We're a small start-up, and our first customers are harbour and navy dive teams. They want a large underwater vehicle that runs with nobody aboard, or with two pilots in diving gear, and leaves cargo at a site. That's up to 1,600 kg weighed in air. Under water it's usually three lots, released separately: one of 650 kg, up to 1.3 x 0.55 x 0.8 m, and two of 350 kg, up to 380 mm across and 2.2 m long. Ashore the big lot may be the whole 1,600 kg. Each lot is packed to within 100 kg of neutral. Divers must also be able to reach the big one from the side.

It has to go 60 m deep, do 8 knots flat out and cover 200 nautical miles at 3 knots. At a standstill it should creep up, down and sideways at 0.2 m/s. It lies port side to its tender with divers in between, so no jets or suction on that flank. Just submerged, it must hold a camera and aerials 1.2 m above its back, with nothing sticking up under way. The pilots need air for 4 hours at 10 m. If the power dies it comes up by itself. Our charger gives 296 V and 60 A, and a charge should take under 10 hours.

It travels by road without a wide-load permit (2.55 m), on a 9 m bed. The quay crane lifts 6 t, cargo included, from one hook with two 75 mm web slings that meet at 60 degrees. Allow for it hanging 10 degrees off level. We'll sell two a year and want the first one in the water this season. It's a premium product, but the money belongs in drives and batteries, not tooling. The maker is a metal and plastics fabrication shop with no laminating.

## Design

**1. The crane sets the loads**

- At the crane's limit each sling pulls 6,000 x 9.81 / 2 / cos 30° = 34 kN. With the nose 10 degrees up or down, the steeper one pulls 6,000 x 9.81 x sin 40° / sin 60° = 44 kN.
- The cargo is 1,600 kg. At 10 degrees off level, with its carrier, it pushes sideways with 1,640 x 9.81 x sin 10° = 2.8 kN.
- 60 m of sea is 0.6 MPa. I design the sealed housings for 0.9 MPa.

**2. Let the hull flood**

The cargo and two pilots call for a hull 1.62 m across. Its envelope is about 13.4 m³, so a dry hull would have to weigh nearly 14 t to dive, and the crane lifts 6 t. The pilots wear diving gear anyway. So the sea fills the hull, and electronics, batteries and drives get cases of their own. Closed-cell foam floats the rest.

**3. A welded skeleton hung from its spine**

- Two bulkheads and two bay frames of 10 mm 5052 plate are joined by 6061 box beams. Two lines of 12 mm spine plate run along the top.
- Each sling passes round a 40 mm stainless pin in the spine. Over the 206 mm between the cheeks, a bare pin would see 1.85 kN m at 44 kN, or 295 MPa, above the yield of 316 (about 205 MPa). A 65 mm aluminium roller round the pin takes that bending at 82 MPa and passes the load to the pin's ends.

**4. Cargo leaves downwards**

- Pushing cargo out through a side door needs a powered slide. Dropping it needs only a lock, so the belly is open under the bay.
- The big lot rides on a 1,487 x 633 mm pallet held by four electric bolts with 20 mm pins. Laden, each carries 4.0 kN. The pin's lever is 9.5 mm, which gives 49 MPa, or twice that if only two diagonal bolts bear.
- The beams beside the well see 4.0 kN x 485 mm, or 49 MPa; with 8.0 kN on one bolt each, 73 MPa.
- Acetal pads leave the pallet 0.5 mm all round.
- The two slim lots ride in flooded pods below the flanks. Each pod hangs on two posts, also locked by electric bolts. A pod's hold clears 430 mm x 2.5 m.
- A door on each side gives divers access. It weighs about 20 kg and needs 20 x 9.81 x 0.41 m = 80 N m in air; its actuator gives 200.

**5. A skin without laminate**

- The skin is 8 mm ABS, formed hot over drums and turned plugs. Aluminium sheet would need double-curved forming at the bow and tail.
- ABS grows about 2.6 mm per metre more than the frame in 40 K of sun. The 1,974 mm bay panels therefore float: 14 mm holes round 8 mm shoulders give 3 mm each way, against 2.5 mm needed at the end screws. Neighbouring panels end 6 mm apart.

**6. One slow propeller, four whole-turning fins**

- Taking 2.44 m² of frontal area and a drag coefficient of 0.15, 8 knots costs 3.2 kN, or 13 kW. At 60 % efficiency that is 22 kW at the shaft. A ring motor of 600 N m at 400 rpm gives 25 kW directly. A geared motor would be smaller, but adds a gearbox to keep in oil at sea pressure.
- At the 900 N m peak, the 50 mm shaft end sees about 52 MPa in shear at its keyway.
- The rear bearing floats on a 9.3 kN spring. I estimate 7.6 kN of thrust astern at rated torque, so the inverter must not use its peak astern.
- Fins set upright would reach 1,090 mm from the axis, well outside the hull. At 45 degrees and neutral, their tips stay within 795 mm sideways and down, inside its 810 mm. Turned fully, they reach about 890 mm, still inside the pods' width but 80 mm below the keel, so they must be centred before it is set down.
- A fin of 0.23 m² gives about 2.0 kN at 8 knots. Stalled, with the force at 40 % of the chord, about 80 mm behind the stock, it needs 160 N m. The motor gives 4.3 N m through 100 to 1, so the reducer's 265 N m rating is the limit.
- The stock sees 80 MPa where its flats begin. I use 17-4PH because it takes about 3.5 times the knock that 316 does before it bends.

**7. Sideways, with a quiet port flank**

A straight cross-tunnel opens to port. Instead, each lateral tunnel enters on the starboard beam, bends, and slants at 50 degrees to the keel. A 250 N thruster pushes to port in full. To starboard it gives 250 x cos 50° = 160 N, with 190 N of lift that the vertical thruster beside it must hold down. One such pair sits at the bow and one at the stern. A grille on each side of every thruster keeps hands out.

**8. Trim, and the way up**

- Four polypropylene tanks of 58 l give 120 kg either way from half full.
- Two steel weights add 98 kg in water. Their release magnets have their own cells and timers, and drop them ten minutes after power is lost. With the tanks blown, that makes about 218 kg of lift.

**9. Energy, air and masts**

- Twelve oil-filled packs of 12.3 kWh lie low, six forward and six aft of the bay, and hold 148 kWh at 296 V. Dry packs would need pressure housings.
- The main electronics sit in two aluminium tubes with 15 mm walls, 13 mm at the seals: 0.9 x 125 / 13 = 8.7 MPa.
- Four 30 l cylinders at 300 bar hold about 33,000 l of free air.
- Two masts fold into the spine.
- Heavy power cables run mostly to port and signals to starboard, through rubber-lined holes in the frames. Air hoses stay outside the cargo's path.

**Making two a year**

- Frames, decks and floors: laser-cut plate, drilled in jigs. Hinge seats and skin holes are drilled after welding, so distortion doesn't misalign them.
- Beams: sawn box section. Deck, floor and pallet beams have flood holes; the keel beams, spine ties, and door and cover tubes have none, so their end welds must be watertight.
- Shells: hot sheet over turned plugs, with a slight draft so that they release.
- Housings: turned 6061, hard anodised, with 20 degree lead-ins for O-rings.
- Fins and fairing ends: routed ABS.
- Propeller: five milled blades in a hub, so no casting pattern.
- Bought: motors, reducers, thrusters, hinge actuators, electric bolts, batteries and sensors, which also saves time this season.

**Assembly and service**

1. Weld the frame; fit lift points, main drive, fin actuators, thrusters and tanks.
2. Lower in the batteries, then masts, decks, housings, pallet and cargo floor.
3. Fit lower skins, pylons, doors, covers, upper skins, then bow and tail shells.
4. Add fins, propeller and pods; weigh and trim in a tank.

Battery screws are reached through drain holes in the skin; the deck above comes out first. The machinery covers carry foam, so they open ashore only.

**Check against the brief**

- Crane, 6 t: open. The design mass is 3,740 + 1,600 + 120 of water in half-full tanks = 5,460 kg; a 5 % overrun leaves 267 kg for the trim blocks and locking pins, still to be sized. To be weighed. The buyer must confirm that each sling, as rigged, takes 44 / 9.81 = 4.5 t.
- Road: met, 2.41 m wide over the pods (limit 2.55) and 7.88 m long (bed 9).
- Cargo sizes: met; the pallet has over 0.9 m of height above it, and the pods clear their lots as above.
- Side access: met; each doorway is 0.56 m high, about 0.5 m from the lot.
- 1,600 kg: not shown. Bolts and well beams have their sums; the bay frames, spine, pylons and their welds need one for the tilted lift before any plate is cut.
- Release: partly met. Lots fall by their own weight, so each must be packed heavy, and all together by no more than the tanks' 120 kg. The 20 l/min pump needs 5 minutes to replace 100 kg; meanwhile the vertical thrusters hold down 2 x 250 / 9.81 = 51 kg, so after a heavier drop the vehicle rises, pilots and all. Before the first dive with cargo, crewed or not, foam or steel trim blocks on the pallet and in the pods must leave each laden carrier heavy, by at most 120 / 3 = 40 kg, and the computers must hold back the next release until the pump has caught up. The blocks' room, and their weight on the bolts and the crane, have to be worked out. The bolts may be drawn only under water, so before the first lift with cargo, locking pins beside all eight must hold pallet and pods up, against motor and hand release alike. Divers draw the pins afloat and put them back before undelivered cargo is lifted out; no arm fits between pod and hull, so the pods' pins must go in from outboard.
- 60 m: to be pressure tested.
- 8 knots: to be tested; the drag coefficient is my assumption.
- 200 miles at 3 knots: 67 h x 1.9 kW (about 1.2 at the shaft, the rest for losses, computers and sensors) = 127 kWh of 148; to be tested.
- 0.2 m/s: sideways it needs about 270 N, against 320 N in the weaker direction; up and down about 350 N, against 500 N. To be tested.
- Quiet port flank: partly met, with no mouth there. When it pushes to starboard, the keel jets pass about 1 m below that flank, so divers must stay above the keel. Before anyone dives alongside, the computers need a mode that locks the propeller and both lateral thrusters there; lines to the tender then hold the vehicle, and whether the side rail's M8 eyes bear their pull has to be checked.
- Masts: met, 1.48 m above the spine; folded, they lie 17 mm below its top.
- Air: met; two seated pilots breathing 20 l/min each at 2 bar use 2 x 20 x 2 x 240 = 19,200 l of the 33,000.
- Surfacing without power: to be tested, also with carriers 120 kg heavy still aboard, which leaves 218 - 120 = 98 kg of lift.
- Charging: 148 kWh / 17.8 kW = 8.3 h, before any taper; to be tested. Packs of 296 V nominal fill only at about 336 V, so the buyer must say whether the charger gets there; if not, it needs a step-up converter.
- Crewed or not: seats, displays and computers are in; the divers' fit and the control software are to be tested.
- Cost and first delivery: not costed or scheduled.

Weak spots: fresh water takes about 96 kg of the trim range, so there the three laden carriers may be only 120 - 96 = 24 kg heavy together, and the tanks' flat fronts may bulge several millimetres at the valves' 0.2 bar relief; their edge welds, at about 11 MPa, need a creep sum, and the fronts ribs if it fails.

Not yet in the model: the inverter's limit astern, the trim blocks, the locking pins for pallet and pods, and the computers' hold on the next release and mode for divers alongside.

design.py (build123d, millimetres) builds the pieces and their assembly, and ends with product, the parts list, where each made piece names the folder of its shop programs. Its other words: bodies: what moves as one, the first standing still; joins: how the copies of a body hold; joints: a tree, each at 0 in the pose drawn; stops: copies that meet at the end of a range; loops: pins that close a linkage; couples: gears, screws, belts and cables; cables: drawn only; order: each copy with the way it comes from, and how far; show: about six seconds of the product at work; yearly: how many are made in a year; spec: the ratings, loads, sizes and flows of such a product; drives: what moves each axis; tools: tool points with their payload; balances: it walks, flies, swims or balances. Part 1 of 6:

FILE: design.py
import math
from collections import defaultdict, namedtuple
from functools import cache

from build123d import *


# Proteus, a free-flooding dual-mode submersible. Stations run aft from the nose along x, y is starboard,
# heights are from the hull's axis, and angles round the hull rise from the starboard beam over the top.

# ---- Hull lines
HULL_R = 810
SKIN = 8
INNER_R = HULL_R - SKIN
SEAM, BOND = 2, 0.1  # gap between two skins; bond line of the epoxy
BOW_CENTRE, BOW_A = 1480, 1518  # the bow is an ellipsoid
DRAFT = 0.02  # slope at which the formed shells widen to their rims
TAIL_START, TAIL_CENTRE, TAIL_KNEE, TAIL_SLOPE = 6145, 6060, 720, 0.575  # the tail is a hyperboloid
NOSE, CONE_SEAM, TAIL_END = 6, 7400, 7700
NOSE_ROUND, TAIL_ROUND = 20, 10
MID = 3865  # middle of the cargo bay
BAY, ROOM = 1980, 1250  # lengths of the bay, and of the cockpit and the machinery room
BAY_FORE, BAY_AFT = MID - BAY / 2, MID + BAY / 2
BOW_SEAM, TAIL_SEAM = BAY_FORE - ROOM, BAY_AFT + ROOM
WAIST, DOOR_TOP, BELLY_EDGE, PANEL_TOP = 2.3, 47.5, -58, 80.6  # angles of the lengthwise seams
SEAM_ANGLE, DOOR_GAP = 0.35, 0.5
# The midbody skins grow 2.6 mm a metre more than the frame in 40 K of sun, so they float under shoulder screws and round sleeves
PANEL_SEAM, FLOAT_HOLE, SKIN_SHOULDER, SKIN_HEAD = 6, 14, 8, (20, 2)
SKIN_SLEEVES = {"Rail sleeve": (10, 6.4, 18), "Pylon sleeve": (18, 13, 25)}  # outside, bore, and the skin's hole
SKIN_SCREWS = [a for a in range(-70, 270, 20) if a != 90] + [270]  # angles on each hoop
SCREW_LAND = 20  # from a ring seam to its rows of screws
HAND_HOLE_X, HAND_HOLE, HAND_HOLE_ANGLES = 30, 100, (20, 27)
CAP_D, CAP_PCD, SHAFT_HOLE = 330, 300, 115.9
CONE_SCREW_X, CONE_SCREWS = 7430, range(5, 360, 45)
CLEAT_L, CLEAT_W, CLEAT_T, CLEAT_END = 80, 50, 12, 14
INSERT_HOLE = {5: 6, 6: 7}  # no screw holds in the plastic itself
HATCH_X, HATCH_Y, HATCH_Z, HATCH_T = (900, 1085), 300, 295, 2
HATCH_SCREWS = [(x, a) for x in (925, 1060) for a in (26, 62)]
HATCH_HOLES, ACCESS_HOLE = (35, 53), 129.91
DEPTH_PORT, DEPTH_PORT_D = (1540, 3.3), 60
PROBE_AT, PROBE_PITCH, PROBE_PLUG_HOLE = (1550, -8), 90, 25
DRAINS, DRAIN_D = (1380, 6170, 6950), 40  # along the keel
ROOM_DRAIN_D = 25  # one under each battery screw, which a key reaches through it

# ---- Frame, of welded marine aluminium
HOOP_W, HOOP_T, HOOP_PLAY, WEB_T = 80, 12, 2, 10
WEB_R = INNER_R - HOOP_T
TAPE_T = 2  # sponge tape on the end hoops, chosen 1 to 4 thick to suit the welded ring and the formed shell
LANE, LANE_D = (705, -85), 110  # cable way along each side
ARCH_WAY, ARCH_WAY_D, ARCH_R, ARCH_Z = (75, 560), 80, 620, 480
MOTOR_WAY, MOTOR_WAY_D = (170, 120), 50
FLOOD_HOLES = [(420, -420, 240), (330, 600, 130), (625, 250, 130)]
FOOT_WAY, FOOT_WAY_AT = (260, 190, 50), (330, -10)  # for the crew's feet in the bow, and for a fitter's arm in the stern
STRINGER_T, STRINGER_DEPTH, BELLY_STRINGER = 20, 80, -56.5
TOP_STRINGER, EDGE_STRINGER, EDGE_DEPTH = 70, 51.5, 32  # under the bay's top panels; the door's goosenecks pass round the shallow one
BEAM, BEAM_WALL, BEAM_Y, BOX_CORNER = 50, 6, 445, 1
WELL_BEAM_Y, SIDE_BEAM_Y = 348, 560
DECK_BEAMS, FLOOR_BEAMS = (-BEAM_Y, BEAM_Y), (-SIDE_BEAM_Y, -WELL_BEAM_Y, WELL_BEAM_Y, SIDE_BEAM_Y)
KEEL_H, KEEL_Y = 100, 140
TRAY_Z, TRAY_T, TRAY_W = -640, 10, 880
DECK_Z, FLOOR_Z, DECK_T = -120, -400, 8
DECK_L, DECK_W, FLOOR_L, FLOOR_W = 1160, 1240, 1890, 1340
DECK_SCREWS, FLOOR_SCREWS = (-550, -300, 300, 550), (-900, -450, 0, 450, 900)
WELL_L, WELL_W, PALLET_PLAY = 1500, 2 * WELL_BEAM_Y - BEAM, 6.5  # the cargo rides on a pallet, which falls out through the floor and the open belly
PALLET_BOLT_X, PALLET_FALL = 500, 300  # by then it is clear of its well
GUIDE, GUIDE_BEVEL, GUIDE_X, GUIDE_PITCH = (80, 36, 6), (10, 4), 650, 50  # pads in the well, planed to leave the welded pallet 0.5 all round
FLOOR_BEAM_Z = FLOOR_Z - DECK_T - KEEL_H / 2
GIRDER, GIRDER_WALL, GIRDER_NOSE, SONAR_WAY = 250, 8, 330, 400
BRACE_FOOT, BRACE_TOE, BRACE_RUN, BRACE_CHORD = (620, 740), 50, 455, (470, 530)  # heights at the bulkhead, the girder and the fin ring
BRACE_ARCH = 485  # the crown of the way for the aft lateral tunnel

# ---- Dorsal fairing: the spine of the frame, with the lift points and the masts
SPINE_Y, SPINE_T, SPINE_FOOT, SPINE_TOP, TOP_T = 130, 12, 640, 915, 5
SPINE_IN = SPINE_Y - SPINE_T
SPINE_SEAM, SPINE_END = 3620, 5935
FAIRING_ENDS = {"nose": (BOW_SEAM, 1340, (150, 890)), "tail": (SPINE_END + 1, 6215, (130, 868))}  # joint, tip, and a point of the crest: from the joint, and its height
LIFT_X, LIFT_Z, LIFT_PIN_D = (2660, 5570), 845, 40
ROLLER_D, ROLLER_WALL = 65, 12
LIFT_BOLTS, LIFT_BOLT_Z = (-180, -90, 90, 180), 878
SLING_SLOT = (260, 110)
TOP_SCREWS = (1680, 2100, 2520, 3000, 3560, 3680, 4080, 4540, 5000, 5440, 5880)
MAST_MID, MAST_SPAN, MAST_PIVOT_Z = 4115, 780, 720
MAST_D, MAST_WALL, MAST_L, MAST_HEEL, MAST_CRANK = 65, 4, 1520, 60, 145
MAST_HEAD_D, MAST_HEAD_L, MAST_TRAVEL = 76, 220, 90
TIE_X, REST = (1750, 3150, 5080), (40, 196, 20)  # ties across the spine, and the rubber that the masts lie on
TIE_Z = MAST_PIVOT_Z + MAST_CRANK - MAST_D / 2 - REST[2] - BEAM / 2

# ---- Rails, doors, pylons and pods
RAIL_X, RAIL_H, RAIL_T, RAIL_EYES = (1800, 6095), 40, 25, (1865, 6070)
PITCH = 313  # of the screws along the rail and the stringers
BAY_SCREWS = [PITCH * (k - 2.5) for k in range(6)]  # from the middle
ROOM_SCREWS = [PITCH * (k + 3.5) for k in range(4)]
DOOR_SCREWS, DOOR_BAR_ANGLE, DOOR_BAR = [300 * k for k in range(-3, 4)], 4, (25, 12)
DOOR_RIB_SCREWS, HINGE_SCREW, DOOR_TRAVEL = (42, 38, 12), 54, 90  # a pair of screws lies above and below each end of the top seam
HINGE_R, HINGE_ANGLE, ARM_T = 720, 56.5, 15
NECK_R, NECK_ANGLE, DOOR_TUBE, DOOR_TUBE_AT = (160, 200), -75, 40, (765, 22)  # gooseneck
LATCH_AT, LATCH_LUG_R = (745, 95), 28  # where the bolts of doors and covers lie, over the waist stringers
# Bought electric bolt of the doors, the pallet and the pods
BOLT_PIN, BOLT_STROKE, BOLT_NOSE, BOLT_BODY, BOLT_FLANGE_T, BOLT_PITCH, BOLT_GAP = 20, 25, (30, BEAM), (56, 80), 10, 72, 5
PYLON_TOP, PYLON_UNDER, PYLON_Y, PYLON_FOOT = -210, -290, 1000, -368
PYLON_EXTENSION, PYLON_CAP, PYLON_ROUND, PYLON_CORNER = 385, 95, 84, 12
PYLON_RECESS = (15, 70, 40)  # over the pod's nose: from the cap's joint, width and height
PYLON_BOLTS, PYLON_RIB_T = (-18.5, -23.5), 20  # angles of its bolts
PYLON_WAY, PYLON_WAY_D, PYLON_WAY_Y = (BAY - 110, -18), 25, 840  # the bolts' cable leaves the bay at this station and angle, and runs through the ribs
POD_Y, POD_Z, POD_R, POD_WALL = 960, -550, 245, 8
POD_X, POD_NOSE, POD_TAIL, POD_SKIRT, POD_SEAM = (2580, 5190), 245, 610, 30, 0.5
POD_LUGS, POD_VENTS = (-700, 700), (-985, -480, 520, 1035)  # from the middle
POD_VENT_HOLES = ((-28, 14), (-41, 28))  # angle and diameter
POD_BLEEDS = ((90, 20), (270, 14))  # air out under the pylon, water out below
SHOE_W, SHOE_T, SHOE_ANGLES = 60, 20, (30, 150)  # inside the pod, it takes the bolt and carries the pipe's crown
SADDLE_L, SADDLE_FOOT, SADDLE_X = 40, 800, 70  # on each side of a post a saddle bears on a rib of the pylon, and stops the sway
# Each pod hangs by two posts, which stand in the pylon's beam and are locked there by electric bolts
POD_POST_D, POD_POST_PLAY, POD_POST_SPIGOT, POD_POST_BORE, POD_POST_FLOOR, POD_FALL = 50, 1, 25, 30, 33, 100
POD_GROWTH = 3  # either way, of the pod between its posts in the sun or the cold
LID_SCREW_X, LID_SCREWS = 14, (90, 180, 270)  # the tail is the lid of the pod's hold; angles from outboard
CARGO_KG, POD_CARGO_KG = 1600, 350

# ---- Covers of the cockpit and the machinery room: they swing up about the spine
COVER_TOP, COVER_PIVOT, COVER_TRAVEL = 79.5, (145, 805), 80  # the slot along the spine lets the divers' air out
COVER_NOTCH, COVER_NOTCH_ANGLE = 84, 78  # round each hinge
COVER_RIBS, COVER_RIB_DEPTH, COVER_RIB_ANGLES = (150, ROOM - 150), 60, (3, 77)
COVER_RIB_SCREWS, COVER_BAR_SCREWS = (8, 30, 50, 70), (-360, -120, 120, 360)
COVER_TUBE, COVER_TUBE_R, COVER_TUBE_ANGLES = 50, 770, (30, 56)
PIVOT_D, PIVOT_BUSH_D, EYE_R, LUG_T, LUG_GAP = 12, 14, 14, 10, 2.5
LATCH_PIN, LATCH_STROKE, LATCH_GAP, LATCH_RING = 12, 16, 9, (14, 2.5, 66)  # the ring's radii, and its middle behind the rib
KEEPER_T, CORD_R, CORD_ANGLES = {"cover": 12, "door": 20}, 777, (17, 26)  # the latch cord leaves the rib at the first angle and is knotted at the second
STRUT_FOOT, STRUT_HEAD, STRUT_EYE_R, STRUT_STROKE = (670, 70), (340, 640), 20, 300
STRUTS = {"Cockpit strut": 400, "Machinery strut": 1500}  # newtons: open, they hold 96 and 360 N m against the covers' 80 and 300

# ---- Tunnel thrusters
BOW_LATERAL = 965
BOW_VERTICAL, AFT_LATERAL, AFT_VERTICAL = 1240, 6290, 6480
TUNNEL_D, TUNNEL_WALL, TUNNEL_GAP = 170, 3, 4  # each pipe ends this far under the skin, so that the shells slide on over it
TUNNEL_BORE = TUNNEL_D - 2 * TUNNEL_WALL
MOUTH_D = TUNNEL_BORE - 0.08  # what a hole saw of that size leaves clear in the skin
# A lateral tunnel runs in from the starboard beam, and from a knee slants down to the keel. It pushes to port with 250 N, and to starboard with 160 N
# while the vertical thruster beside it holds the 190 N of lift
KNEE_Y, KNEE_ANGLE = 660, 50
DUCT_D, DUCT_SOCKET, DUCT_PCD, DUCT_FLANGE, DUCT_FLANGE_T, PIPE_FLANGE_T, BRACKET_T = 186, 10, 214, 236, 24, 8, 6
GUARD_T, GUARD_BAR, GUARD_PITCH, GUARD_DEPTH = 4, 4, 30, 10

# ---- Fins
FIN_X, FIN_ANGLES, FIN_TRAVEL = 6750, (45, 135, 225, 315), 27
FIN_BASE, FIN_TIP = (500, -280, 335), (1090, -78, 372)  # radius, leading and trailing edge from the stock
FIN_THICKNESS, FIN_EDGE = 0.135, 4
FIN_ROOT, FIN_ROOT_SLOPE = 667, 22.5
STOCK_D, STOCK_FLATS, STOCK_L, FIN_SCREWS = 40, 32, 310, (740, 880)  # of bar as it is sold, aged to H1150
STOCK_RUN_OUT, STOCK_FILLET = 4, 1  # radii at the end of the flats, and at the flange inside the screws' heads
FIN_SPACER_D, FIN_SPACER_L, FIN_SPACER_HOLE = 16, 10, 16.1  # steel sleeves take the screws' squeeze off the plastic
# Fin actuator: heights from the reducer's seat
SERVO_R, SERVO_OUT = 516, 104
SERVO_PCD, REDUCER_PCD, OUTPUT_PCD, INPUT_PCD, STOCK_PCD, LID_PCD, POST_PCD = 210, 158, 88, 55, 55, 150, 128
SERVO_SEAT, SERVO_SPLIT, SERVO_FLANGE, SERVO_BACK, SERVO_LID = 14, 28, 40, -176, -188
SERVO_STATOR, SERVO_SHELF, SERVO_PLATE_T, POST_L, BOARD_T, BOARD_D = -62, -112, 4, 30, 1.6, 138
SERVO_BEARING, SERVO_SEAL, SERVO_OIL, SERVO_BLEED = (54, 79), 85, (0, 42), (0, -42)
OUTPUT_PILOT, ROD_BUSH_D = (70, 4), 17  # the first is the recess in the reducer's output face
RING_PLATE_R, RING_PLATE_T, RING_WIDTH, RING_SEAT_W = 555, 12, 250, 300
THRUST_FACE = FIN_X + RING_WIDTH / 2 + RING_PLATE_T

# ---- Main drive: heights aft of the thrust bulkhead
MOTOR_FLANGE_PCD, MOTOR_PCD, TUBE_PCD, ENCODER_PCD = 466, 420, 161, 175
MOTOR_CASE, MOTOR_STACK, REAR_FACE, TUBE_SEAT, TUBE_END = (20, 265), (75, 225), 295, 277, 750
ENCODER_SEAT, FRONT_BEARING, REAR_BEARING, BEARING_W = 26, 36, 763, 23.75
HUB_SHOULDER, WAVE_SPRING_L = 200, 12  # the rear cup floats on a spring, which takes up the heat's 0.3 mm and bears more than the thrust astern
SEAL_LAND, SEAL_HEAD, SEAL_SEAT = 58, (76, REAR_BEARING + 1, 794), (78, 794, 805)  # face seal to EN 12756; the rear cone passes its land freely
POWER_PORT, OIL_PORT, OIL_PLUGS = (-150, 0), (150, 0), [(0, 180), (0, -180)]  # the plugs bleed the air at the top and drain the oil below
PROP_HUB, PROP_HUB_D, PROP_SHAFT_D, PROP_NUT_SEAT, SHAFT_END = (820, 960), 250, 50, 923, 920
BLADES, BLADE_Z, BLADE_CLOCK, BLADE_PITCH, BLADE_LAY = 5, 888, 11, 950, 26
SOCKET_D, SHANK_SCREWS = 60.2, (78, 108)  # two screws draw each shank against its socket's wall and set the pitch; epoxy fills the rest
SHANK_D, SHANK_FOOT, SHANK_TOP, SPINNER_H, SPINNER_PCD = 60, 62, 126, 28, 170
# Distance along the shank, leading and trailing edge across it, and thickness
BLADE_ROWS = [(168, -48, 32, 45), (208, -84, 37, 30), (260, -120, 53, 23), (330, -132, 92, 18), (400, -108, 160, 13),
              (450, -65, 228, 10), (478, -28, 243, 8), (500, 30, 205, 6)]
ROTOR_KEY, PROP_KEY = (18, 11, 100, 130), (14, 9, 90, 871)  # DIN 6885 A: width, height, length, and where

# ---- Outfit
BATTERY, BATTERY_X, BATTERY_Y, BATTERY_FEET = (600, 275, 440), (-305, 305), (-280, 0, 280), (-220, 220)
BATTERY_SPIGOTS, SPIGOT_D, BATTERY_EYES = [(270, 90), (-270, -90)], 20, [(x, y) for x in (-270, 270) for y in (-100, 100)]  # pins that find the tray, and M10 threads for lifting eyes
VESSEL_D, VESSEL_L, VESSEL_Y, VESSEL_PCD, VESSEL_CAP_T = 250, 720, 170, 237, 20
VESSEL_PORTS = [(0, 85), (-52, 68), (52, 68), (78, 15), (26, 20), (-26, 20), (-78, 15)]
CHASSIS_Z, CHASSIS_W, CHASSIS_L, CHASSIS_T, CHASSIS_LIP, CHASSIS_SCREWS = -38, 190, 670, 4, 36, (-45, 45)
CHASSIS_RIBS, RIB_T, RIB_SCREWS = {"power": (220, 450, 500, 550, 600), "control": (245, 435, 600)}, 20, (-89, 89)
CRADLE_W, CRADLE_T, CRADLE_H, CRADLE_PITCH, ARCH_EAR = 336, 20, 155, 300, 22
VESSEL_CRADLES, AIR_X, AIR_CRADLES, AIR_Y = (-240, 240), (-470, 470), (-200, 200), 500
AIR_HOSE_Y, AIR_HOSE_Z = 385, -150  # the hoses lie along the cylinders' inboard shoulder, outside the cargo's way through the well
# Four tanks of 58 l, extrusion-welded from pipe and sheet, each with a dip hose and a riser: 120 kg either way from half full
TANK_D, TANK_L, TANK_WALL, TANK_AT, TANK_PITCH, TANK_PORT = 450, 410, 8, (372, 325), 230, 150
DROP_WEIGHT, DROP_X, RELEASE, RELEASE_PCD = (150, 600, 80), 865, (110, 70), 80  # two of 49 kg in water; with the tanks blown, 220 kg of lift
BOSS_HOLE, BOSS_H = 22, 10
JUNCTION_Z, JUNCTION_PITCH, DISPLAY_AT, DISPLAY_PITCH = -310, 340, (335, 320), 290
JUNCTION_PORTS = [(y, z) for z in (35, -35) for y in (-125, -75, -25, 25, 75, 125)]
DOPPLER_X, DOPPLER_D, DOPPLER_PCD, DOPPLER_SHELF = 1490, 170, 110, -560
SEAT_AT, SEAT_W, SEAT_L, SEAT_BACK, SEAT_RAKE, SEAT_T = (-330, 300), 440, 380, 500, 55, 6
SEAT_SCREWS = [(x, y) for x in (60, 320) for y in (-90, 90)]
# Closed-cell PVC foam of 150 kg/m3, for 0.92 MPa. With the tanks half full it floats the vehicle level and neutral in sea water, buoyancy 100 above weight
FOAM_T = 75
FOAM_BLOCK_L, FOAM_BLOCK_X, FOAM_BLOCK_Y, FOAM_BLOCK_H, FOAM_BLOCK_R = 1080, 40, 425, 450, 796  # it fills the bilge beside the batteries, and stops short of the pylon's bolts
ROOF_FOAM, ROOF_FOAM_R = (750, 180, 190), 770  # under the bay's top panels: one block to port, and two to starboard for the lateral thrusters' weight
FOAM_DISC_D, FOAM_DISC_X, FOAM_DISCS = 965, 440, 5
FOAM_SLICE_X, FOAM_SLICES, FOAM_SLICE_FOOT, FOAM_OVER_HOUSINGS, FOAM_UNDER_SPINE = 5020, 12, 45, (350, 200), (175, 600)
FOAM_OVER_LATCHES = (700, 220)
FOAM_RINGS, FOAM_RING_BORE = {"A": 1080, "B": 1020, "C": 950, "D": 880, "E": 800, "F": 730}, 504  # the bore lets the sea round the motor, and the motor out
# Bought units: length, width and height of the case; each has two ears
UNITS = {"Ballast pump": (300, 140, 120), "Oil compensator": (260, 120, 120), "Air regulator panel": (160, 100, 90),
         "Pilot joystick": (90, 90, 70), "Emergency stop": (80, 80, 60), "Acoustic modem": (150, 110, 110), "Charging socket": (70, 70, 60), "Anode": (150, 60, 35),
         "Propulsion inverter": (220, 150, 70), "Main contactor": (50, 54, 60), "Main fuse": (64, 44, 70), "Power converter": (110, 76, 50),
         "Computer stack": (150, 130, 95), "Inertial unit": (110, 110, 90), "Network switch": (60, 100, 40)}
DECK_UNITS = {"cockpit": [("Pilot joystick", -250, 0), ("Emergency stop", -60, 0), ("Air regulator panel", 330, 0), ("Charging socket", -470, 540)],
              "machinery": [("Ballast pump", 200, 530), ("Oil compensator", 200, -530), ("Oil compensator", -200, -530)]}
CHASSIS_UNITS = {"power": [("Main fuse", 85, 62), ("Main contactor", 85, 0), ("Main contactor", 85, -60), ("Power converter", 220, -45),
                           ("Power converter", 220, 45), ("Propulsion inverter", 525, 0)],
                 "control": [("Network switch", 90, 0), ("Computer stack", 245, 0), ("Computer stack", 435, 0), ("Inertial unit", 600, 0)]}
STOP_BOARD, STOP_BOARD_X, SHORT_POST, STOP_BOARD_HOLES = (86, 140), 348, 10, [(x, y) for x in (-37, 37) for y in (-64, 64)]
MODEM_X, TAIL_ANODE_X = 1500, 6250
# Bought rotary actuator of the doors and masts, and the pin at the other end of each hinge
ROTARY_D, ROTARY_L, ROTARY_PCD, ROTARY_OUT_PCD, BUSH_D, PIN_D, PIN_BODY = 130, 152, 100, 60, 25, 20, 40
PIN_L = SPINE_Y + SPINE_IN - ROTARY_L - ARM_T
MAST_Y = ROTARY_L + ARM_T / 2 - SPINE_IN

# ---- Screws: ISO 273 clearance, coarse pitch, and ISO 4762 head diameter and key
CLEARANCE = {3: 3.4, 4: 4.5, 5: 5.5, 6: 6.6, 8: 9, 10: 11, 12: 13.5, 16: 17.5, 20: 22}
THREAD_PITCH = {3: 0.5, 4: 0.7, 5: 0.8, 6: 1, 8: 1.25, 10: 1.5, 12: 1.75, 16: 2, 20: 2.5, 24: 3}
CAP_HEAD = {3: (5.5, 2.5), 4: (7, 3), 5: (8.5, 4), 6: (10, 5), 8: (13, 6), 10: (16, 8), 12: (18, 10), 16: (24, 14), 20: (30, 17)}
SUNK_HEAD = 2.24  # ISO 10642, in diameters
CORD, GROOVE_W, GROOVE_DEPTH = 3, 4.15, 2.35  # all O-rings
CHAMFER, LEAD_IN = 0.6, (0.9, 2.5)  # a bore that an O-ring enters opens by 20 degrees, ISO 3601-2
BASE = (Align.CENTER, Align.CENTER, Align.MIN)
X, Y, Z = Vector(1, 0, 0), Vector(0, 1, 0), Vector(0, 0, 1)


# ======== Shared geometry

def polar(r, angle):
    return r * math.cos(math.radians(angle)), r * math.sin(math.radians(angle))


def circle(pcd, count, start=0):
    return [polar(pcd / 2, start + 360 * k / count) for k in range(count)]


def bow_cone(x):
    return INNER_R + SKIN + DRAFT * (x - BOW_SEAM + HOOP_W / 2)


BOW_B = math.sqrt(bow_cone(BOW_CENTRE) ** 2 - (DRAFT * BOW_A) ** 2)
BOW_END = BOW_CENTRE - DRAFT * BOW_A ** 2 / bow_cone(BOW_CENTRE)  # here the ellipsoid runs into the rim's cone


def hull_radius(x):
    """Of the bow and the tail; each rim sits on the edge of its hoop."""
    if x < MID:
        return BOW_B * math.sqrt(1 - ((BOW_CENTRE - x) / BOW_A) ** 2) if x < BOW_END else bow_cone(x)
    knee = lambda u: math.hypot(u - TAIL_CENTRE, TAIL_KNEE)
    return HULL_R - TAIL_SLOPE * (knee(x) - knee(TAIL_START)) if x > TAIL_START else HULL_R + DRAFT * (TAIL_START - x)


def hull_slope(x):
    return math.atan((hull_radius(x + 0.01) - hull_radius(x - 0.01)) / 0.02)


def on_hull(x, angle, depth=0):
    """The point that lies depth under the skin's outside, and the outward normal there."""
    out = Vector(-math.sin(hull_slope(x)), *polar(math.cos(hull_slope(x)), angle))
    return Vector(x, *polar(hull_radius(x), angle)) - out * depth, out


def on_round(x, angle, r=HULL_R):
    return Vector(x, *polar(r, angle)), Vector(0, *polar(1, angle))


def on_rim(x, angle):
    return on_round(x, angle, hull_radius(x) - 0.1)


def hull_line(x0, x1, depth=0, arcs=8):
    """Offsets (x, radius) of the hull, depth under its outside; closer together toward the nose."""
    bias = 1.6 if x0 < NOSE else 1
    points = [on_hull(x0 + (x1 - x0) * (k / (2 * arcs)) ** bias, 0, depth)[0] for k in range(2 * arcs + 1)]
    return [(p.X, p.Y) for p in points]


def faired(*lines, chords=False):
    """The half section between the axis and lines of offsets: a fair run of arcs through each, or their chords; straights between them."""
    with BuildSketch() as section:
        with BuildLine():
            last = (lines[0][0][0], 0)
            for line in lines:
                if math.dist(last, line[0]) > 0.001:
                    Line(last, line[0])
                for k in range(0, len(line) - 2, 2):
                    arc = ThreePointArc(*line[k:k + 3], mode=Mode.PRIVATE if chords else Mode.ADD)
                    if chords:
                        Polyline(*[arc @ (u / 4) for u in range(5)])
                last = line[-1]
            Polyline(last, (last[0], 0), (lines[0][0][0], 0))
        make_face()
    return section.sketch


def hull_section(x0, x1, depth=0, chords=False):
    """Half section of the bow or the tail from x0 to x1, depth under the outside; chords: in short straight cuts, as the two large plugs are turned."""
    if x1 <= MID:
        lines = [hull_line(max(x0 - 20, -15), min(x1 + 20, BOW_END), depth, 16 if x0 < NOSE + 50 else math.ceil((x1 - x0) / 110))]
        lines += [[(x1 + 20, hull_radius(x1 + 20) - depth)]] * (x1 > BOW_END)
    else:
        knuckle = [[(x0 - 20, hull_radius(x0 - 20) - depth)], [(TAIL_START, HULL_R - depth)]] * (x0 < TAIL_START)
        lines = knuckle + [hull_line(max(x0 - 20, TAIL_START + 15), x1 + 20, depth, 10 if knuckle else 3)]
    with BuildSketch() as section:
        add(faired(*lines, chords=chords))
        with Locations((x0, 0)):
            Rectangle(x1 - x0, 2 * HULL_R, align=Align.MIN, mode=Mode.INTERSECT)
    return section.sketch


def sector(r0, r1, a0, a1):
    with BuildSketch() as section:
        with BuildLine():
            inner, outer = CenterArc((0, 0), r0, a0, a1 - a0), CenterArc((0, 0), r1, a0, a1 - a0)
            Line(inner @ 0, outer @ 0)
            Line(inner @ 1, outer @ 1)
        make_face()
    return section.sketch


# A hole: its mouth, the way in, and its sizes. tap is the thread's diameter, thread its length.
Drilled = namedtuple("Drilled", "at along d depth tap thread sink ream", defaults=(0, 0, 0, 0))


def plain(at, along, d, depth):
    return Drilled(Vector(at), Vector(along), d, depth)


def clear(at, along, m, depth):
    return plain(at, along, CLEARANCE[m], depth)


def sunk(at, along, m, depth):
    return Drilled(Vector(at), Vector(along), CLEARANCE[m], depth, sink=round(SUNK_HEAD * m + 0.05, 1))


def tapped(at, along, m, thread):
    return Drilled(Vector(at), Vector(along), round(m - THREAD_PITCH[m], 2), thread + 3 * THREAD_PITCH[m], m, thread)


def tapped_through(at, along, m, wall):
    return tapped(at, along, m, wall + 2.5 * THREAD_PITCH[m])


def reamed(at, along, d, depth):
    return Drilled(Vector(at), Vector(along), d - 0.25, depth, ream=d)


def inward(spot):
    return spot[0], -spot[1]


def drill(holes):
    """Cuts these holes in the part that is being built."""
    cutters = []
    for h in holes:
        above = 0.05 + h.d / 12  # a curved face rises beside the mouth
        steps = [(h.sink / 2, -above), (h.sink / 2, 0), (h.d / 2, (h.sink - h.d) / 2)] if h.sink else [((h.tap or h.ream or h.d) / 2, -above)]
        steps += [(h.tap / 2, h.thread), (h.d / 2, h.thread)] if h.tap and h.depth > h.thread else []
        steps += [(steps[-1][0], h.depth), (0, h.depth), (0, -above)]
        section = Face(Wire.make_polygon([(r, 0, z) for r, z in steps]))
        cutters.append(Plane(h.at, z_dir=h.along).location * Solid.revolve(section, 360, Axis.Z))
    add(cutters, mode=Mode.SUBTRACT)


# A turned piece: steps of (diameter, from, to) outside and inside, in rising order, O-ring grooves (diameter, from), and the ends at which an O-ring enters its bore.
Turned = namedtuple("Turned", "outside inside grooves mouths", defaults=((), (), ()))


def stepped(steps, side, mouths=()):
    """The line (radius, height) along such steps, with a chamfer on each corner that stands out; side is -1 in a bore."""
    line = []
    for k, (d, z0, z1) in enumerate(steps):
        for z, way, other in ((z0, 1, steps[k - 1] if k else None), (z1, -1, steps[k + 1] if k + 1 < len(steps) else None)):
            step = 9 if other is None else side * (d - other[0]) / 2
            across, along = LEAD_IN if z in mouths else (CHAMFER, CHAMFER)
            corner = [(d / 2 - side * across, z), (d / 2, z + way * along)] if d and step > 1.5 * CHAMFER else [(d / 2, z)]
            line += corner[::way]
    return line


def turned(piece):
    """The half section of a turned piece."""
    ends = piece.outside[0][1], piece.outside[-1][2]
    with BuildSketch(Plane.XZ) as section:
        Polygon(*stepped(piece.outside, 1), *stepped(piece.inside or [(0, *ends)], -1, piece.mouths)[::-1], align=None)
        for d, z in piece.grooves:
            with Locations((d / 2 - GROOVE_DEPTH, z)):
                Rectangle(GROOVE_DEPTH, GROOVE_W, align=Align.MIN, mode=Mode.SUBTRACT)
    return section.sketch


def turned_part(piece, holes=()):
    with BuildPart() as part:
        revolve(turned(piece), Axis.Z)
        if holes:
            drill(holes)
    return part.part


def box_section(width, height, wall):
    with BuildSketch() as section:
        RectangleRounded(width, height, wall + BOX_CORNER)
        RectangleRounded(width - 2 * wall, height - 2 * wall, BOX_CORNER, mode=Mode.SUBTRACT)
    return section.sketch


def box_beam(length, height=BEAM, holes=()):
    with BuildPart() as beam:
        with BuildSketch(Plane.YZ):
            add(box_section(BEAM, height, BEAM_WALL))
        extrude(amount=length / 2, both=True)
        if holes:
            drill(holes)
    return beam.part


# ======== Bow and tail shells

def nose_cap_holes():
    return [sunk((*p, NOSE), -Z, 5, NOSE + 3) for p in circle(CAP_PCD, 6)]


def make_nose_cap():
    with BuildPart() as cap:
        Cylinder(CAP_D / 2, NOSE, align=BASE)
        drill(nose_cap_holes())
    return cap.part


def blunt(section, end, radius):
    """Rounds the rim of a half section's flat end, fore (0) or aft (-1)."""
    with BuildSketch() as rounded:
        add(section)
        fillet(rounded.vertices().group_by(Axis.X)[end].sort_by(Axis.Y)[-1], radius)
    return rounded.sketch


def gored(section, count=8):
    """A half section turned about the hull's axis. Its flat arcs are turned gore by gore, so that each opening trims only a small face."""
    faces = []
    for edge in section.edges().filter_by_position(Axis.Y, 1, 2 * HULL_R):
        gores = count if edge.geom_type == GeomType.CIRCLE and edge.radius > HULL_R else 1
        faces += [Face.revolve(edge.rotate(Axis.X, 360 * (k + 0.5) / count), 360 / gores, Axis.X) for k in range(gores)]
    return Solid(Shell(faces))


def radial_hole(x, angle, d):
    """A wide hole through the bow or the tail, square to the hull's axis."""
    return plain(*inward(on_round(x, angle, hull_radius(x) + 50)), d, 130)


def tunnel_mouths(end):
    """On the starboard beam, on the crown and two in the keel: the port side stays smooth."""
    lateral, vertical = GIRDERS[end][2:]
    keel = plain(knee(lateral) + SLANT * (slant_length(lateral) + TUNNEL_BORE), -SLANT, MOUTH_D, 2 * TUNNEL_BORE)
    return [keel, *[radial_hole(x, a, MOUTH_D) for x, a in ((lateral, 0), (vertical, 90), (vertical, 270))]]


def drain_holes(x0, x1):
    return [plain(*inward(on_hull(x, 270)), DRAIN_D, SKIN + 15) for x in DRAINS if x0 < x < x1]


def probe_feet():
    return [(PROBE_AT[0], PROBE_AT[1] + math.degrees(side * PROBE_PITCH / 2 / HULL_R)) for side in (-1, 1)]


BOW_INSERTS = [*[(Vector(NOSE, *p), X) for p in circle(CAP_PCD, 6)], *[inward(on_hull(*spot)) for spot in HATCH_SCREWS + probe_feet()]]


def bow_shell_holes():
    return [*tunnel_mouths("bow"), *drain_holes(NOSE, BOW_SEAM), *[plain((DOPPLER_X + x, y, -HULL_R), Z, 60, 20) for x, y in circle(100, 4)],
            radial_hole(*DEPTH_PORT, DEPTH_PORT_D), plain(*inward(on_hull(*PROBE_AT)), PROBE_PLUG_HOLE, SKIN + 12),
            plain((NOSE, 0, 0), X, ACCESS_HOLE, SKIN + 4), *[plain(*inward(on_hull(sum(HATCH_X) / 2, a)), ACCESS_HOLE, SKIN + 45) for a in HATCH_HOLES],
            *[plain(*seat, INSERT_HOLE[5], SKIN + 3) for seat in BOW_INSERTS],
            *[sunk(*inward(on_rim(BOW_SEAM - SCREW_LAND, a)), 6, SKIN + 4) for a in SKIN_SCREWS]]


def bow_plug():
    return blunt(hull_section(NOSE + SKIN, BOW_SEAM + 15, SKIN, chords=True), 0, NOSE_ROUND)


def make_bow_shell():
    with BuildPart() as shell:
        add(gored(blunt(hull_section(NOSE, BOW_SEAM - SEAM / 2), 0, NOSE_ROUND + SKIN)))
        revolve(bow_plug(), Axis.X, mode=Mode.SUBTRACT)
        drill(bow_shell_holes())
    return shell.part


def bow_hatch_holes():
    return [clear(*inward(on_hull(*spot, -HATCH_T)), 5, HATCH_T + 3) for spot in HATCH_SCREWS]


def make_bow_hatch():
    # It lies on the skin instead of in a rebate
    with BuildPart() as hatch:
        revolve(hull_section(*HATCH_X, -HATCH_T), Axis.X, 90)
        revolve(hull_section(HATCH_X[0] - 5, HATCH_X[1] + 5), Axis.X, 90, mode=Mode.SUBTRACT)
        with Locations((0, HATCH_Y, HATCH_Z)):
            Box(BOW_SEAM, HULL_R, HULL_R, align=Align.MIN, mode=Mode.INTERSECT)
        drill(bow_hatch_holes())
    return hatch.part


def tail_shell_holes():
    return [*tunnel_mouths("tail"), *drain_holes(TAIL_SEAM, CONE_SEAM), *[radial_hole(FIN_X, a, 75) for a in FIN_ANGLES],
            *[sunk(*inward(on_rim(TAIL_SEAM + SCREW_LAND, a)), 6, SKIN + 4) for a in SKIN_SCREWS]]


def tail_plug():
    return hull_section(TAIL_SEAM - 15, CONE_SEAM + 15, SKIN, chords=True)


def make_tail_shell():
    with BuildPart() as shell:
        add(gored(hull_section(TAIL_SEAM + SEAM / 2, CONE_SEAM - SEAM / 2)))
        revolve(tail_plug(), Axis.X, mode=Mode.SUBTRACT)
        drill(tail_shell_holes())
    return shell.part


def end_cone_holes():
    return [plain((TAIL_END, 0, 0), -X, SHAFT_HOLE, SKIN + 4), *[sunk(*inward(on_hull(CONE_SCREW_X, a)), 6, SKIN + 4) for a in CONE_SCREWS]]


def cone_plug():
    return blunt(hull_section(CONE_SEAM - 15, TAIL_END - SKIN, SKIN), -1, TAIL_ROUND)


def make_end_cone():
    with BuildPart() as cone:
        revolve(blunt(hull_section(CONE_SEAM + SEAM / 2, TAIL_END), -1, TAIL_ROUND + SKIN), Axis.X)
        revolve(cone_plug(), Axis.X, mode=Mode.SUBTRACT)
        drill(end_cone_holes())
    return cone.part


def cleat_holes():
    seat, out = on_hull(CONE_SCREW_X, 0, SKIN)
    return [plain(seat - X * CONE_SCREW_X, -out, INSERT_HOLE[6], CLEAT_T + 3)]


def make_cone_cleat():
    """Bonded inside the tail shell, it reaches under the end cone and takes its screw, at its own x = 0."""
    x0, x1 = CONE_SCREW_X + CLEAT_END - CLEAT_L, CONE_SCREW_X + CLEAT_END
    with BuildPart() as strap:
        with BuildSketch():
            add(Pos(-CONE_SCREW_X, 0) * hull_section(x0, x1, SKIN + 0.03))
            add(Pos(-CONE_SCREW_X, 0) * hull_section(x0 - 5, x1 + 5, SKIN + CLEAT_T), mode=Mode.SUBTRACT)
        revolve(axis=Axis.X)
        Box(2 * CLEAT_L, HULL_R, CLEAT_W, align=(Align.CENTER, Align.MIN, Align.CENTER), mode=Mode.INTERSECT)
        drill(cleat_holes())
    return strap.part


# ======== Midbody skins, each from x = 0 at its forward seam

PANELS = {"upper": (ROOM, WAIST + SEAM_ANGLE, COVER_TOP), "lower": (ROOM, -180 - WAIST, WAIST), "bay top": (BAY, DOOR_TOP + DOOR_GAP, PANEL_TOP),
          "door": (BAY, WAIST + SEAM_ANGLE, DOOR_TOP), "bay side": (BAY, BELLY_EDGE, WAIST)}  # length and angles
DOOR_ARMS = (-WEB_T / 2 + PIN_L + ARM_T / 2, BAY - WEB_T / 2 - ROTARY_L - ARM_T / 2)


def skin_screws(kind):
    """Station and angle of a panel's screws."""
    length, a0, a1 = PANELS[kind]
    if kind == "door":
        return [(BAY / 2 + x, DOOR_BAR_ANGLE) for x in DOOR_SCREWS] + [(x, a) for x in DOOR_ARMS for a in DOOR_RIB_SCREWS]
    if kind == "upper":
        return [(ROOM / 2 + x, DOOR_BAR_ANGLE) for x in COVER_BAR_SCREWS] + [(x, a) for x in COVER_RIBS for a in COVER_RIB_SCREWS]
    angles = SKIN_SCREWS + [HINGE_SCREW] * (kind == "bay top")
    ends = [(x, a) for x in (SCREW_LAND, length - SCREW_LAND) for a in angles if (a - a0) % 360 < a1 - a0]
    stringers = {"bay side": [BELLY_STRINGER], "bay top": [EDGE_STRINGER, TOP_STRINGER]}.get(kind, [])
    return ends + [(BAY / 2 + x, a) for a in stringers for x in BAY_SCREWS]


def skin_sleeves(kind):
    """Name, station and angle of the sleeves on which a rail or a pylon stands, through the panel."""
    if kind == "lower":
        return [*[("Rail sleeve", ROOM + BAY / 2 - x, a) for x in ROOM_SCREWS for a in (0, 180)], *[("Pylon sleeve", ROOM - SCREW_LAND, b) for a in PYLON_BOLTS for b in (a, 180 - a)]]
    if kind == "bay side":
        return [*[("Rail sleeve", BAY / 2 + x, 0) for x in BAY_SCREWS], *[("Pylon sleeve", x, a) for x in (SCREW_LAND, BAY - SCREW_LAND) for a in PYLON_BOLTS]]
    return []


def panel_holes(kind):
    holes = [plain(*inward(on_round(*spot)), FLOAT_HOLE, SKIN + 8) for spot in skin_screws(kind)]
    holes += [plain(*inward(on_round(*spot)), SKIN_SLEEVES[name][2], SKIN + 12) for name, *spot in skin_sleeves(kind)]
    if kind == "lower":
        holes += [plain((ROOM / 2 + x + foot, y, -math.sqrt(HULL_R ** 2 - y ** 2) - 6), Z, ROOM_DRAIN_D, SKIN + 20) for x in BATTERY_X for foot in BATTERY_FEET for y in BATTERY_Y]
    if kind == "bay side":
        holes.append(plain(*inward(on_round(*PYLON_WAY)), PYLON_WAY_D, SKIN + 12))
    return holes


def skin_panel(kind, windows=()):
    length, a0, a1 = PANELS[kind]
    with BuildPart() as panel:
        extrude(Plane.YZ.offset(PANEL_SEAM / 2) * sector(INNER_R, HULL_R, a0, a1), length - PANEL_SEAM, dir=X)
        for x0, x1, *angles in windows:
            extrude(Plane.YZ.offset(x0) * sector(INNER_R - 1, HULL_R + 1, *angles), x1 - x0, dir=X, mode=Mode.SUBTRACT)
        drill(panel_holes(kind))
    return panel.part


UPPER_HAND_HOLES = {"right": HAND_HOLE_X, "left": ROOM - HAND_HOLE_X - HAND_HOLE}


def cover_windows(hand):
    """Stations and angles of the hand hole and of the notches round the hinges."""
    x = UPPER_HAND_HOLES[hand]
    return [(x, x + HAND_HOLE, *HAND_HOLE_ANGLES), *[(rib - COVER_NOTCH / 2, rib + COVER_NOTCH / 2, COVER_NOTCH_ANGLE, PANEL_TOP) for rib in COVER_RIBS]]


def make_right_upper_panel():
    return skin_panel("upper", cover_windows("right"))


def make_left_upper_panel():
    return skin_panel("upper", cover_windows("left"))


def make_lower_shell():
    return skin_panel("lower")


def make_bay_top_panel():
    return skin_panel("bay top")


def make_bay_side_panel():
    return skin_panel("bay side")


def make_door_skin():
    return skin_panel("door")


FLAP_L, FLAP_T, FLAP_ANGLES = HAND_HOLE, 3, (HAND_HOLE_ANGLES[0] - 1.5, HAND_HOLE_ANGLES[1] + 1.5)


def make_hand_hole_back():
    """A rubber flap, bonded along its top edge only: a hand pushes it in, finds the latch cord and lifts the cover."""
    with BuildPart() as back:
        extrude(Plane.YZ * sector(INNER_R - FLAP_T, INNER_R, *FLAP_ANGLES), FLAP_L, dir=X)
    return back.part


# ======== Frame

HOOP_END = math.degrees(math.acos(SPINE_Y / WEB_R))  # the hoops end on the spine


def hoop_rows(bay):
    """Station and angle of a hoop's skin screws; the bay or the room lies toward +x. The covers, the doors and the open belly take none."""
    under = lambda *kinds: sorted({b % 360 for kind in kinds for x, a in skin_screws(kind) if x == SCREW_LAND for b in (a, 180 - a)})
    rows = (under("lower"), under("bay top", "bay side")) if bay else (SKIN_SCREWS, under("lower"))
    return [(x, a) for x, angles in zip((-SCREW_LAND, SCREW_LAND), rows) for a in angles]


def hoop_thickness(bay):
    return HOOP_T if bay else HOOP_T - TAPE_T


def hoop_holes(bay):
    wall = hoop_thickness(bay)
    bolts = [(x, b) for x in (-SCREW_LAND, SCREW_LAND) for a in PYLON_BOLTS for b in (a, 180 - a) if bay]
    return [*[tapped_through(*inward(on_round(*spot, WEB_R + wall)), 6, wall) for spot in hoop_rows(bay)],
            *[clear(*inward(on_round(*spot, INNER_R)), 12, HOOP_T + 6) for spot in bolts]]


def hoop(bay):
    with BuildPart() as ring:
        extrude(Plane.YZ * sector(WEB_R, WEB_R + hoop_thickness(bay), -180 - HOOP_END, HOOP_END), HOOP_W / 2, both=True)
        drill(hoop_holes(bay))
    return ring.part


def make_end_hoop():
    return hoop(False)


def make_bay_hoop():
    return hoop(True)


def half_web():
    """One side of a frame's web, with the seat of the spine and the cable way."""
    with BuildSketch() as web:
        Circle(WEB_R)
        split(bisect_by=Plane.YZ)
        with Locations((0, SPINE_FOOT)):
            Rectangle(SPINE_Y, HULL_R, align=Align.MIN, mode=Mode.SUBTRACT)
        with Locations(LANE):
            Circle(LANE_D / 2, mode=Mode.SUBTRACT)
    return web.sketch


def tank_screws():
    return [(TANK_AT[0] + y * TANK_PITCH / 2, TANK_AT[1] + z * TANK_PITCH / 2) for y in (-1, 1) for z in (-1, 1)]


def bulkhead_holes(bow):
    top = WEB_T / 2
    holes = [clear((*p, top), -Z, 8, WEB_T + 4) for p in tank_screws()] + [tapped_through((JUNCTION_PITCH / 2, JUNCTION_Z, top), -Z, 8, WEB_T)]
    return holes + [tapped_through((DISPLAY_AT[0] + y * DISPLAY_PITCH / 2, DISPLAY_AT[1], top), -Z, 8, WEB_T) for y in (-1, 1) if bow]


def bulkhead_half(bow):
    with BuildPart() as web:
        with BuildSketch():
            add(half_web())
            for y, z, d in FLOOD_HOLES + [(*MOTOR_WAY, MOTOR_WAY_D)] * (not bow):
                with Locations((y, z)):
                    Circle(d / 2, mode=Mode.SUBTRACT)
            with Locations(FOOT_WAY_AT):
                RectangleRounded(*FOOT_WAY, mode=Mode.SUBTRACT)
        extrude(amount=WEB_T / 2, both=True)
        drill(bulkhead_holes(bow))
    return web.part


def make_bow_bulkhead_half():
    return bulkhead_half(True)


def make_stern_bulkhead_half():
    return bulkhead_half(False)


HINGE = Pos(*polar(HINGE_R, HINGE_ANGLE)) * Rot(0, 0, HINGE_ANGLE)  # the doors' hinge line, in the frame's plane


def hinge_seat_holes(hinge, wall):
    """A wall takes either end of a hinge: the actuator's screws pass through it, and so does the pin. Both ends are drilled in line after welding."""
    on_wall = lambda *p: (hinge * Pos(*p, wall / 2)).position
    return [plain(on_wall(0, 0), -Z, PIN_BODY + 0.5, wall + 14), *[clear(on_wall(*p), -Z, 8, wall + 4) for p in circle(ROTARY_PCD, 4, 45)],
            *[tapped_through(on_wall(*p), -Z, 8, wall) for p in circle(ROTARY_PCD, 4)]]


def bay_frame_holes():
    return hinge_seat_holes(HINGE, WEB_T)


def make_bay_frame_half():
    with BuildPart() as web:
        with BuildSketch():
            add(half_web())
            with BuildSketch(mode=Mode.SUBTRACT) as doorway:
                Circle(ARCH_R)
                with Locations((0, DECK_Z + 20)):
                    Rectangle(2 * HULL_R, ARCH_Z - DECK_Z - 20, align=(Align.CENTER, Align.MIN), mode=Mode.INTERSECT)
                fillet(doorway.vertices(), 80)
            with Locations(ARCH_WAY):
                Circle(ARCH_WAY_D / 2, mode=Mode.SUBTRACT)
            with Locations((230, -520)):
                Circle(50, mode=Mode.SUBTRACT)  # flood hole
        extrude(amount=WEB_T / 2, both=True)
        drill(bay_frame_holes())
    return web.part


STRINGER_R = INNER_R - 0.1  # so that its corners meet the skin


def stringer_holes(bay):
    stations = BAY_SCREWS if bay else [(BAY + ROOM) / 2 - x for x in ROOM_SCREWS]
    return [tapped((x, STRINGER_R, 0), -Y, 6, 18) for x in stations]


def stringer(bay, depth=STRINGER_DEPTH):
    length = BAY if bay else ROOM
    with BuildPart() as bar:
        with BuildSketch():
            with Locations((0, STRINGER_R)):
                Rectangle(length - WEB_T, depth, align=(Align.CENTER, Align.MAX))
            with Locations((-length / 2, STRINGER_R), (length / 2, STRINGER_R)):
                Rectangle(HOOP_W + 2 * HOOP_PLAY, 2 * HOOP_T, mode=Mode.SUBTRACT)  # for the hoops
        extrude(amount=STRINGER_T / 2, both=True)
        drill(stringer_holes(bay))
    return bar.part


def make_room_stringer():
    return stringer(False)


def make_bay_stringer():
    return stringer(True)


def make_edge_stringer():
    return stringer(True, EDGE_DEPTH)


def beam_holes(stations, length, height):
    """For the deck's screws, and at each end one by which the beam floods and drains."""
    floods = [plain((side * (length / 2 - 20), 0, height / 2), -Z, 12, height + 5) for side in (-1, 1)]
    return floods + [tapped_through((x, 0, height / 2), -Z, 6, BEAM_WALL) for x in stations]


def make_deck_beam():
    return box_beam(ROOM - WEB_T, holes=beam_holes(DECK_SCREWS, ROOM - WEB_T, BEAM))


def guide_seat(x, height):
    """On the -y side of a beam of that height, which looks into the well."""
    return Plane((x, -BEAM / 2, (height - BEAM) / 2), X, -Y)


def guide_seat_holes(x, height):
    return [tapped_through(guide_seat(x, height).from_local_coords((u * GUIDE_PITCH / 2, 0)), Y, 5, BEAM_WALL) for u in (-1, 1)]


def floor_beam_holes(well):
    """Beside the well, a beam also takes two guides, and the noses of two bolts, whose flanges lie on its +y side."""
    holes = beam_holes(FLOOR_SCREWS, BAY - WEB_T, KEEL_H) + [h for x in (-GUIDE_X, GUIDE_X) * well for h in guide_seat_holes(x, KEEL_H)]
    for x in (-PALLET_BOLT_X, PALLET_BOLT_X) * well:
        holes += [plain((x, BEAM / 2, 0), -Y, BOLT_NOSE[0] + 0.25, BEAM + 12), *[tapped_through((x + u * BOLT_PITCH / 2, BEAM / 2, 0), -Y, 6, BEAM_WALL) for u in (-1, 1)]]
    return holes


def make_floor_beam():
    return box_beam(BAY - WEB_T, KEEL_H, floor_beam_holes(False))


def make_well_beam():
    return box_beam(BAY - WEB_T, KEEL_H, floor_beam_holes(True))


def tie_holes(length):
    return beam_holes((), length, BEAM)


def well_tie_holes():
    return tie_holes(WELL_W) + guide_seat_holes(0, BEAM)


def make_well_tie():
    return box_beam(WELL_W, holes=well_tie_holes())


def well_guide_holes():
    return [sunk((u * GUIDE_PITCH / 2, 0, GUIDE[2]), -Z, 5, GUIDE[2] + 3) for u in (-1, 1)]

def well_guide_section():
    """Its lower edge is bevelled, to lead the pallet in."""
    (_, height, thickness), (run, drop) = GUIDE, GUIDE_BEVEL
    return [(-height / 2, 0), (height / 2, 0), (height / 2, thickness), (run - height / 2, thickness), (-height / 2, thickness - drop)]


def make_well_guide():
    with BuildPart() as pad:
        with BuildSketch(Plane.YZ):
            Polygon(*well_guide_section(), align=None)
        extrude(amount=GUIDE[0] / 2, both=True)
        drill(well_guide_holes())
    return pad.part


def make_keel_beam():
    return box_beam(ROOM - WEB_T, KEEL_H)


def make_spine_tie():
    return box_beam(2 * SPINE_IN)


def make_battery_tray():
    with BuildPart() as tray:
        with BuildSketch():
            Rectangle(ROOM - WEB_T, TRAY_W)
            with Locations(*[(x, y) for x in BATTERY_X for y in BATTERY_Y]):
                RectangleRounded(300, 130, 40, mode=Mode.SUBTRACT)  # drains
                with Locations(*[(x, 0) for x in BATTERY_FEET]):
                    Circle(CLEARANCE[12] / 2, mode=Mode.SUBTRACT)
                with Locations(*BATTERY_SPIGOTS):
                    Circle(SPIGOT_D / 2 + 0.4, mode=Mode.SUBTRACT)
        extrude(amount=-TRAY_T)
    return tray.part


def unit_ears(name):
    return [-UNITS[name][0] / 2 - 9, UNITS[name][0] / 2 + 9]


def floor_holes(stations=FLOOR_SCREWS, beams=FLOOR_BEAMS):
    return [sunk((x, y, 0), -Z, 6, DECK_T + 3) for x in stations for y in beams]


def deck_holes(room):
    spots = [(x + ear, y) for name, x, y in DECK_UNITS[room] for ear in unit_ears(name)]
    seats = [(SEAT_AT[0] + x, side * SEAT_AT[1] + y) for side in (-1, 1) for x, y in SEAT_SCREWS if room == "cockpit"]
    return [tapped_through((*p, 0), -Z, 6, DECK_T) for p in spots + seats] + floor_holes(DECK_SCREWS, DECK_BEAMS)


def deck(room):
    with BuildPart() as plate:
        with BuildSketch():
            RectangleRounded(DECK_L, DECK_W, 20)
            with Locations((-470, 0)):
                with GridLocations(0, 240, 1, 3):
                    SlotOverall(160, 40, rotation=90, mode=Mode.SUBTRACT)  # drains and hand holds
        extrude(amount=-DECK_T)
        drill(deck_holes(room))
    return plate.part


def make_cockpit_deck():
    return deck("cockpit")


def make_machinery_deck():
    return deck("machinery")


def cargo_floor_holes():
    return floor_holes() + [sunk((side * DROP_X + x, y, 0), -Z, 6, DECK_T + 3) for side in (-1, 1) for x, y in circle(RELEASE_PCD, 4, 45)]


def make_cargo_floor():
    with BuildPart() as floor:
        with BuildSketch():
            RectangleRounded(FLOOR_L, FLOOR_W, 20)
            RectangleRounded(WELL_L, WELL_W, 10, mode=Mode.SUBTRACT)
        extrude(amount=-DECK_T)
        drill(cargo_floor_holes())
    return floor.part


PALLET_L, PALLET_W = WELL_L - 2 * PALLET_PLAY, WELL_W - 2 * PALLET_PLAY
PALLET_TIE_L = PALLET_W - 2 * BEAM


def make_pallet_plate():
    with BuildPart() as plate:
        with BuildSketch():
            RectangleRounded(PALLET_L, PALLET_W, 10)
            with GridLocations(200, 280, 7, 2):
                SlotOverall(200, 50, rotation=90, mode=Mode.SUBTRACT)  # drains and lashing slots
        extrude(amount=-DECK_T)
    return plate.part


def pallet_beam_holes():
    """The bolts enter its +y side."""
    return beam_holes((), PALLET_L, KEEL_H) + [plain((x, BEAM / 2, 0), -Y, BOLT_PIN + 1, BEAM_WALL + 9) for x in (-PALLET_BOLT_X, PALLET_BOLT_X)]


def make_pallet_beam():
    return box_beam(PALLET_L, KEEL_H, pallet_beam_holes())


def make_pallet_tie():
    return box_beam(PALLET_TIE_L, holes=tie_holes(PALLET_TIE_L))


def make_drop_weight():
    with BuildPart() as weight:
        Box(*DROP_WEIGHT, align=(Align.CENTER, Align.CENTER, Align.MAX))
    return weight.part


RING_FRONT = FIN_X - RING_WIDTH / 2 - RING_PLATE_T
GIRDERS = {"bow": (GIRDER_NOSE + RING_PLATE_T, BOW_SEAM - WEB_T / 2, BOW_LATERAL, BOW_VERTICAL),
           "tail": (TAIL_SEAM + WEB_T / 2, RING_FRONT, AFT_LATERAL, AFT_VERTICAL)}


def duct_screw_holes(seat):
    return [tapped_through(seat.from_local_coords(p), -seat.z_dir, 8, GIRDER_WALL) for p in circle(DUCT_PCD, 4, 45)]


ANODES = {"bow": Pos(BOW_LATERAL, 0, GIRDER / 2), "tail": Pos(TAIL_ANODE_X, 0, -GIRDER / 2) * Rot(180, 0, 0)}


def girder_holes(end):
    seat = Plane(ANODES[end])
    holes = [tapped_through(seat.from_local_coords((x, 0)), -seat.z_dir, 6, GIRDER_WALL) for x in unit_ears("Anode")]
    for out in (Z, -Z):  # the vertical thruster passes through its top and its bottom
        seat = Plane(X * GIRDERS[end][3] + out * GIRDER / 2, X, out)
        holes += [plain(seat.origin, -out, DUCT_D + 1, GIRDER_WALL + 4), *duct_screw_holes(seat)]
    if end == "bow":
        holes += [tapped_through((MODEM_X + x, 0, GIRDER / 2), -Z, 6, GIRDER_WALL) for x in unit_ears("Acoustic modem")]
        holes += [plain((SONAR_WAY, 0, -GIRDER / 2), Z, 60, GIRDER_WALL + 4)]
    return holes
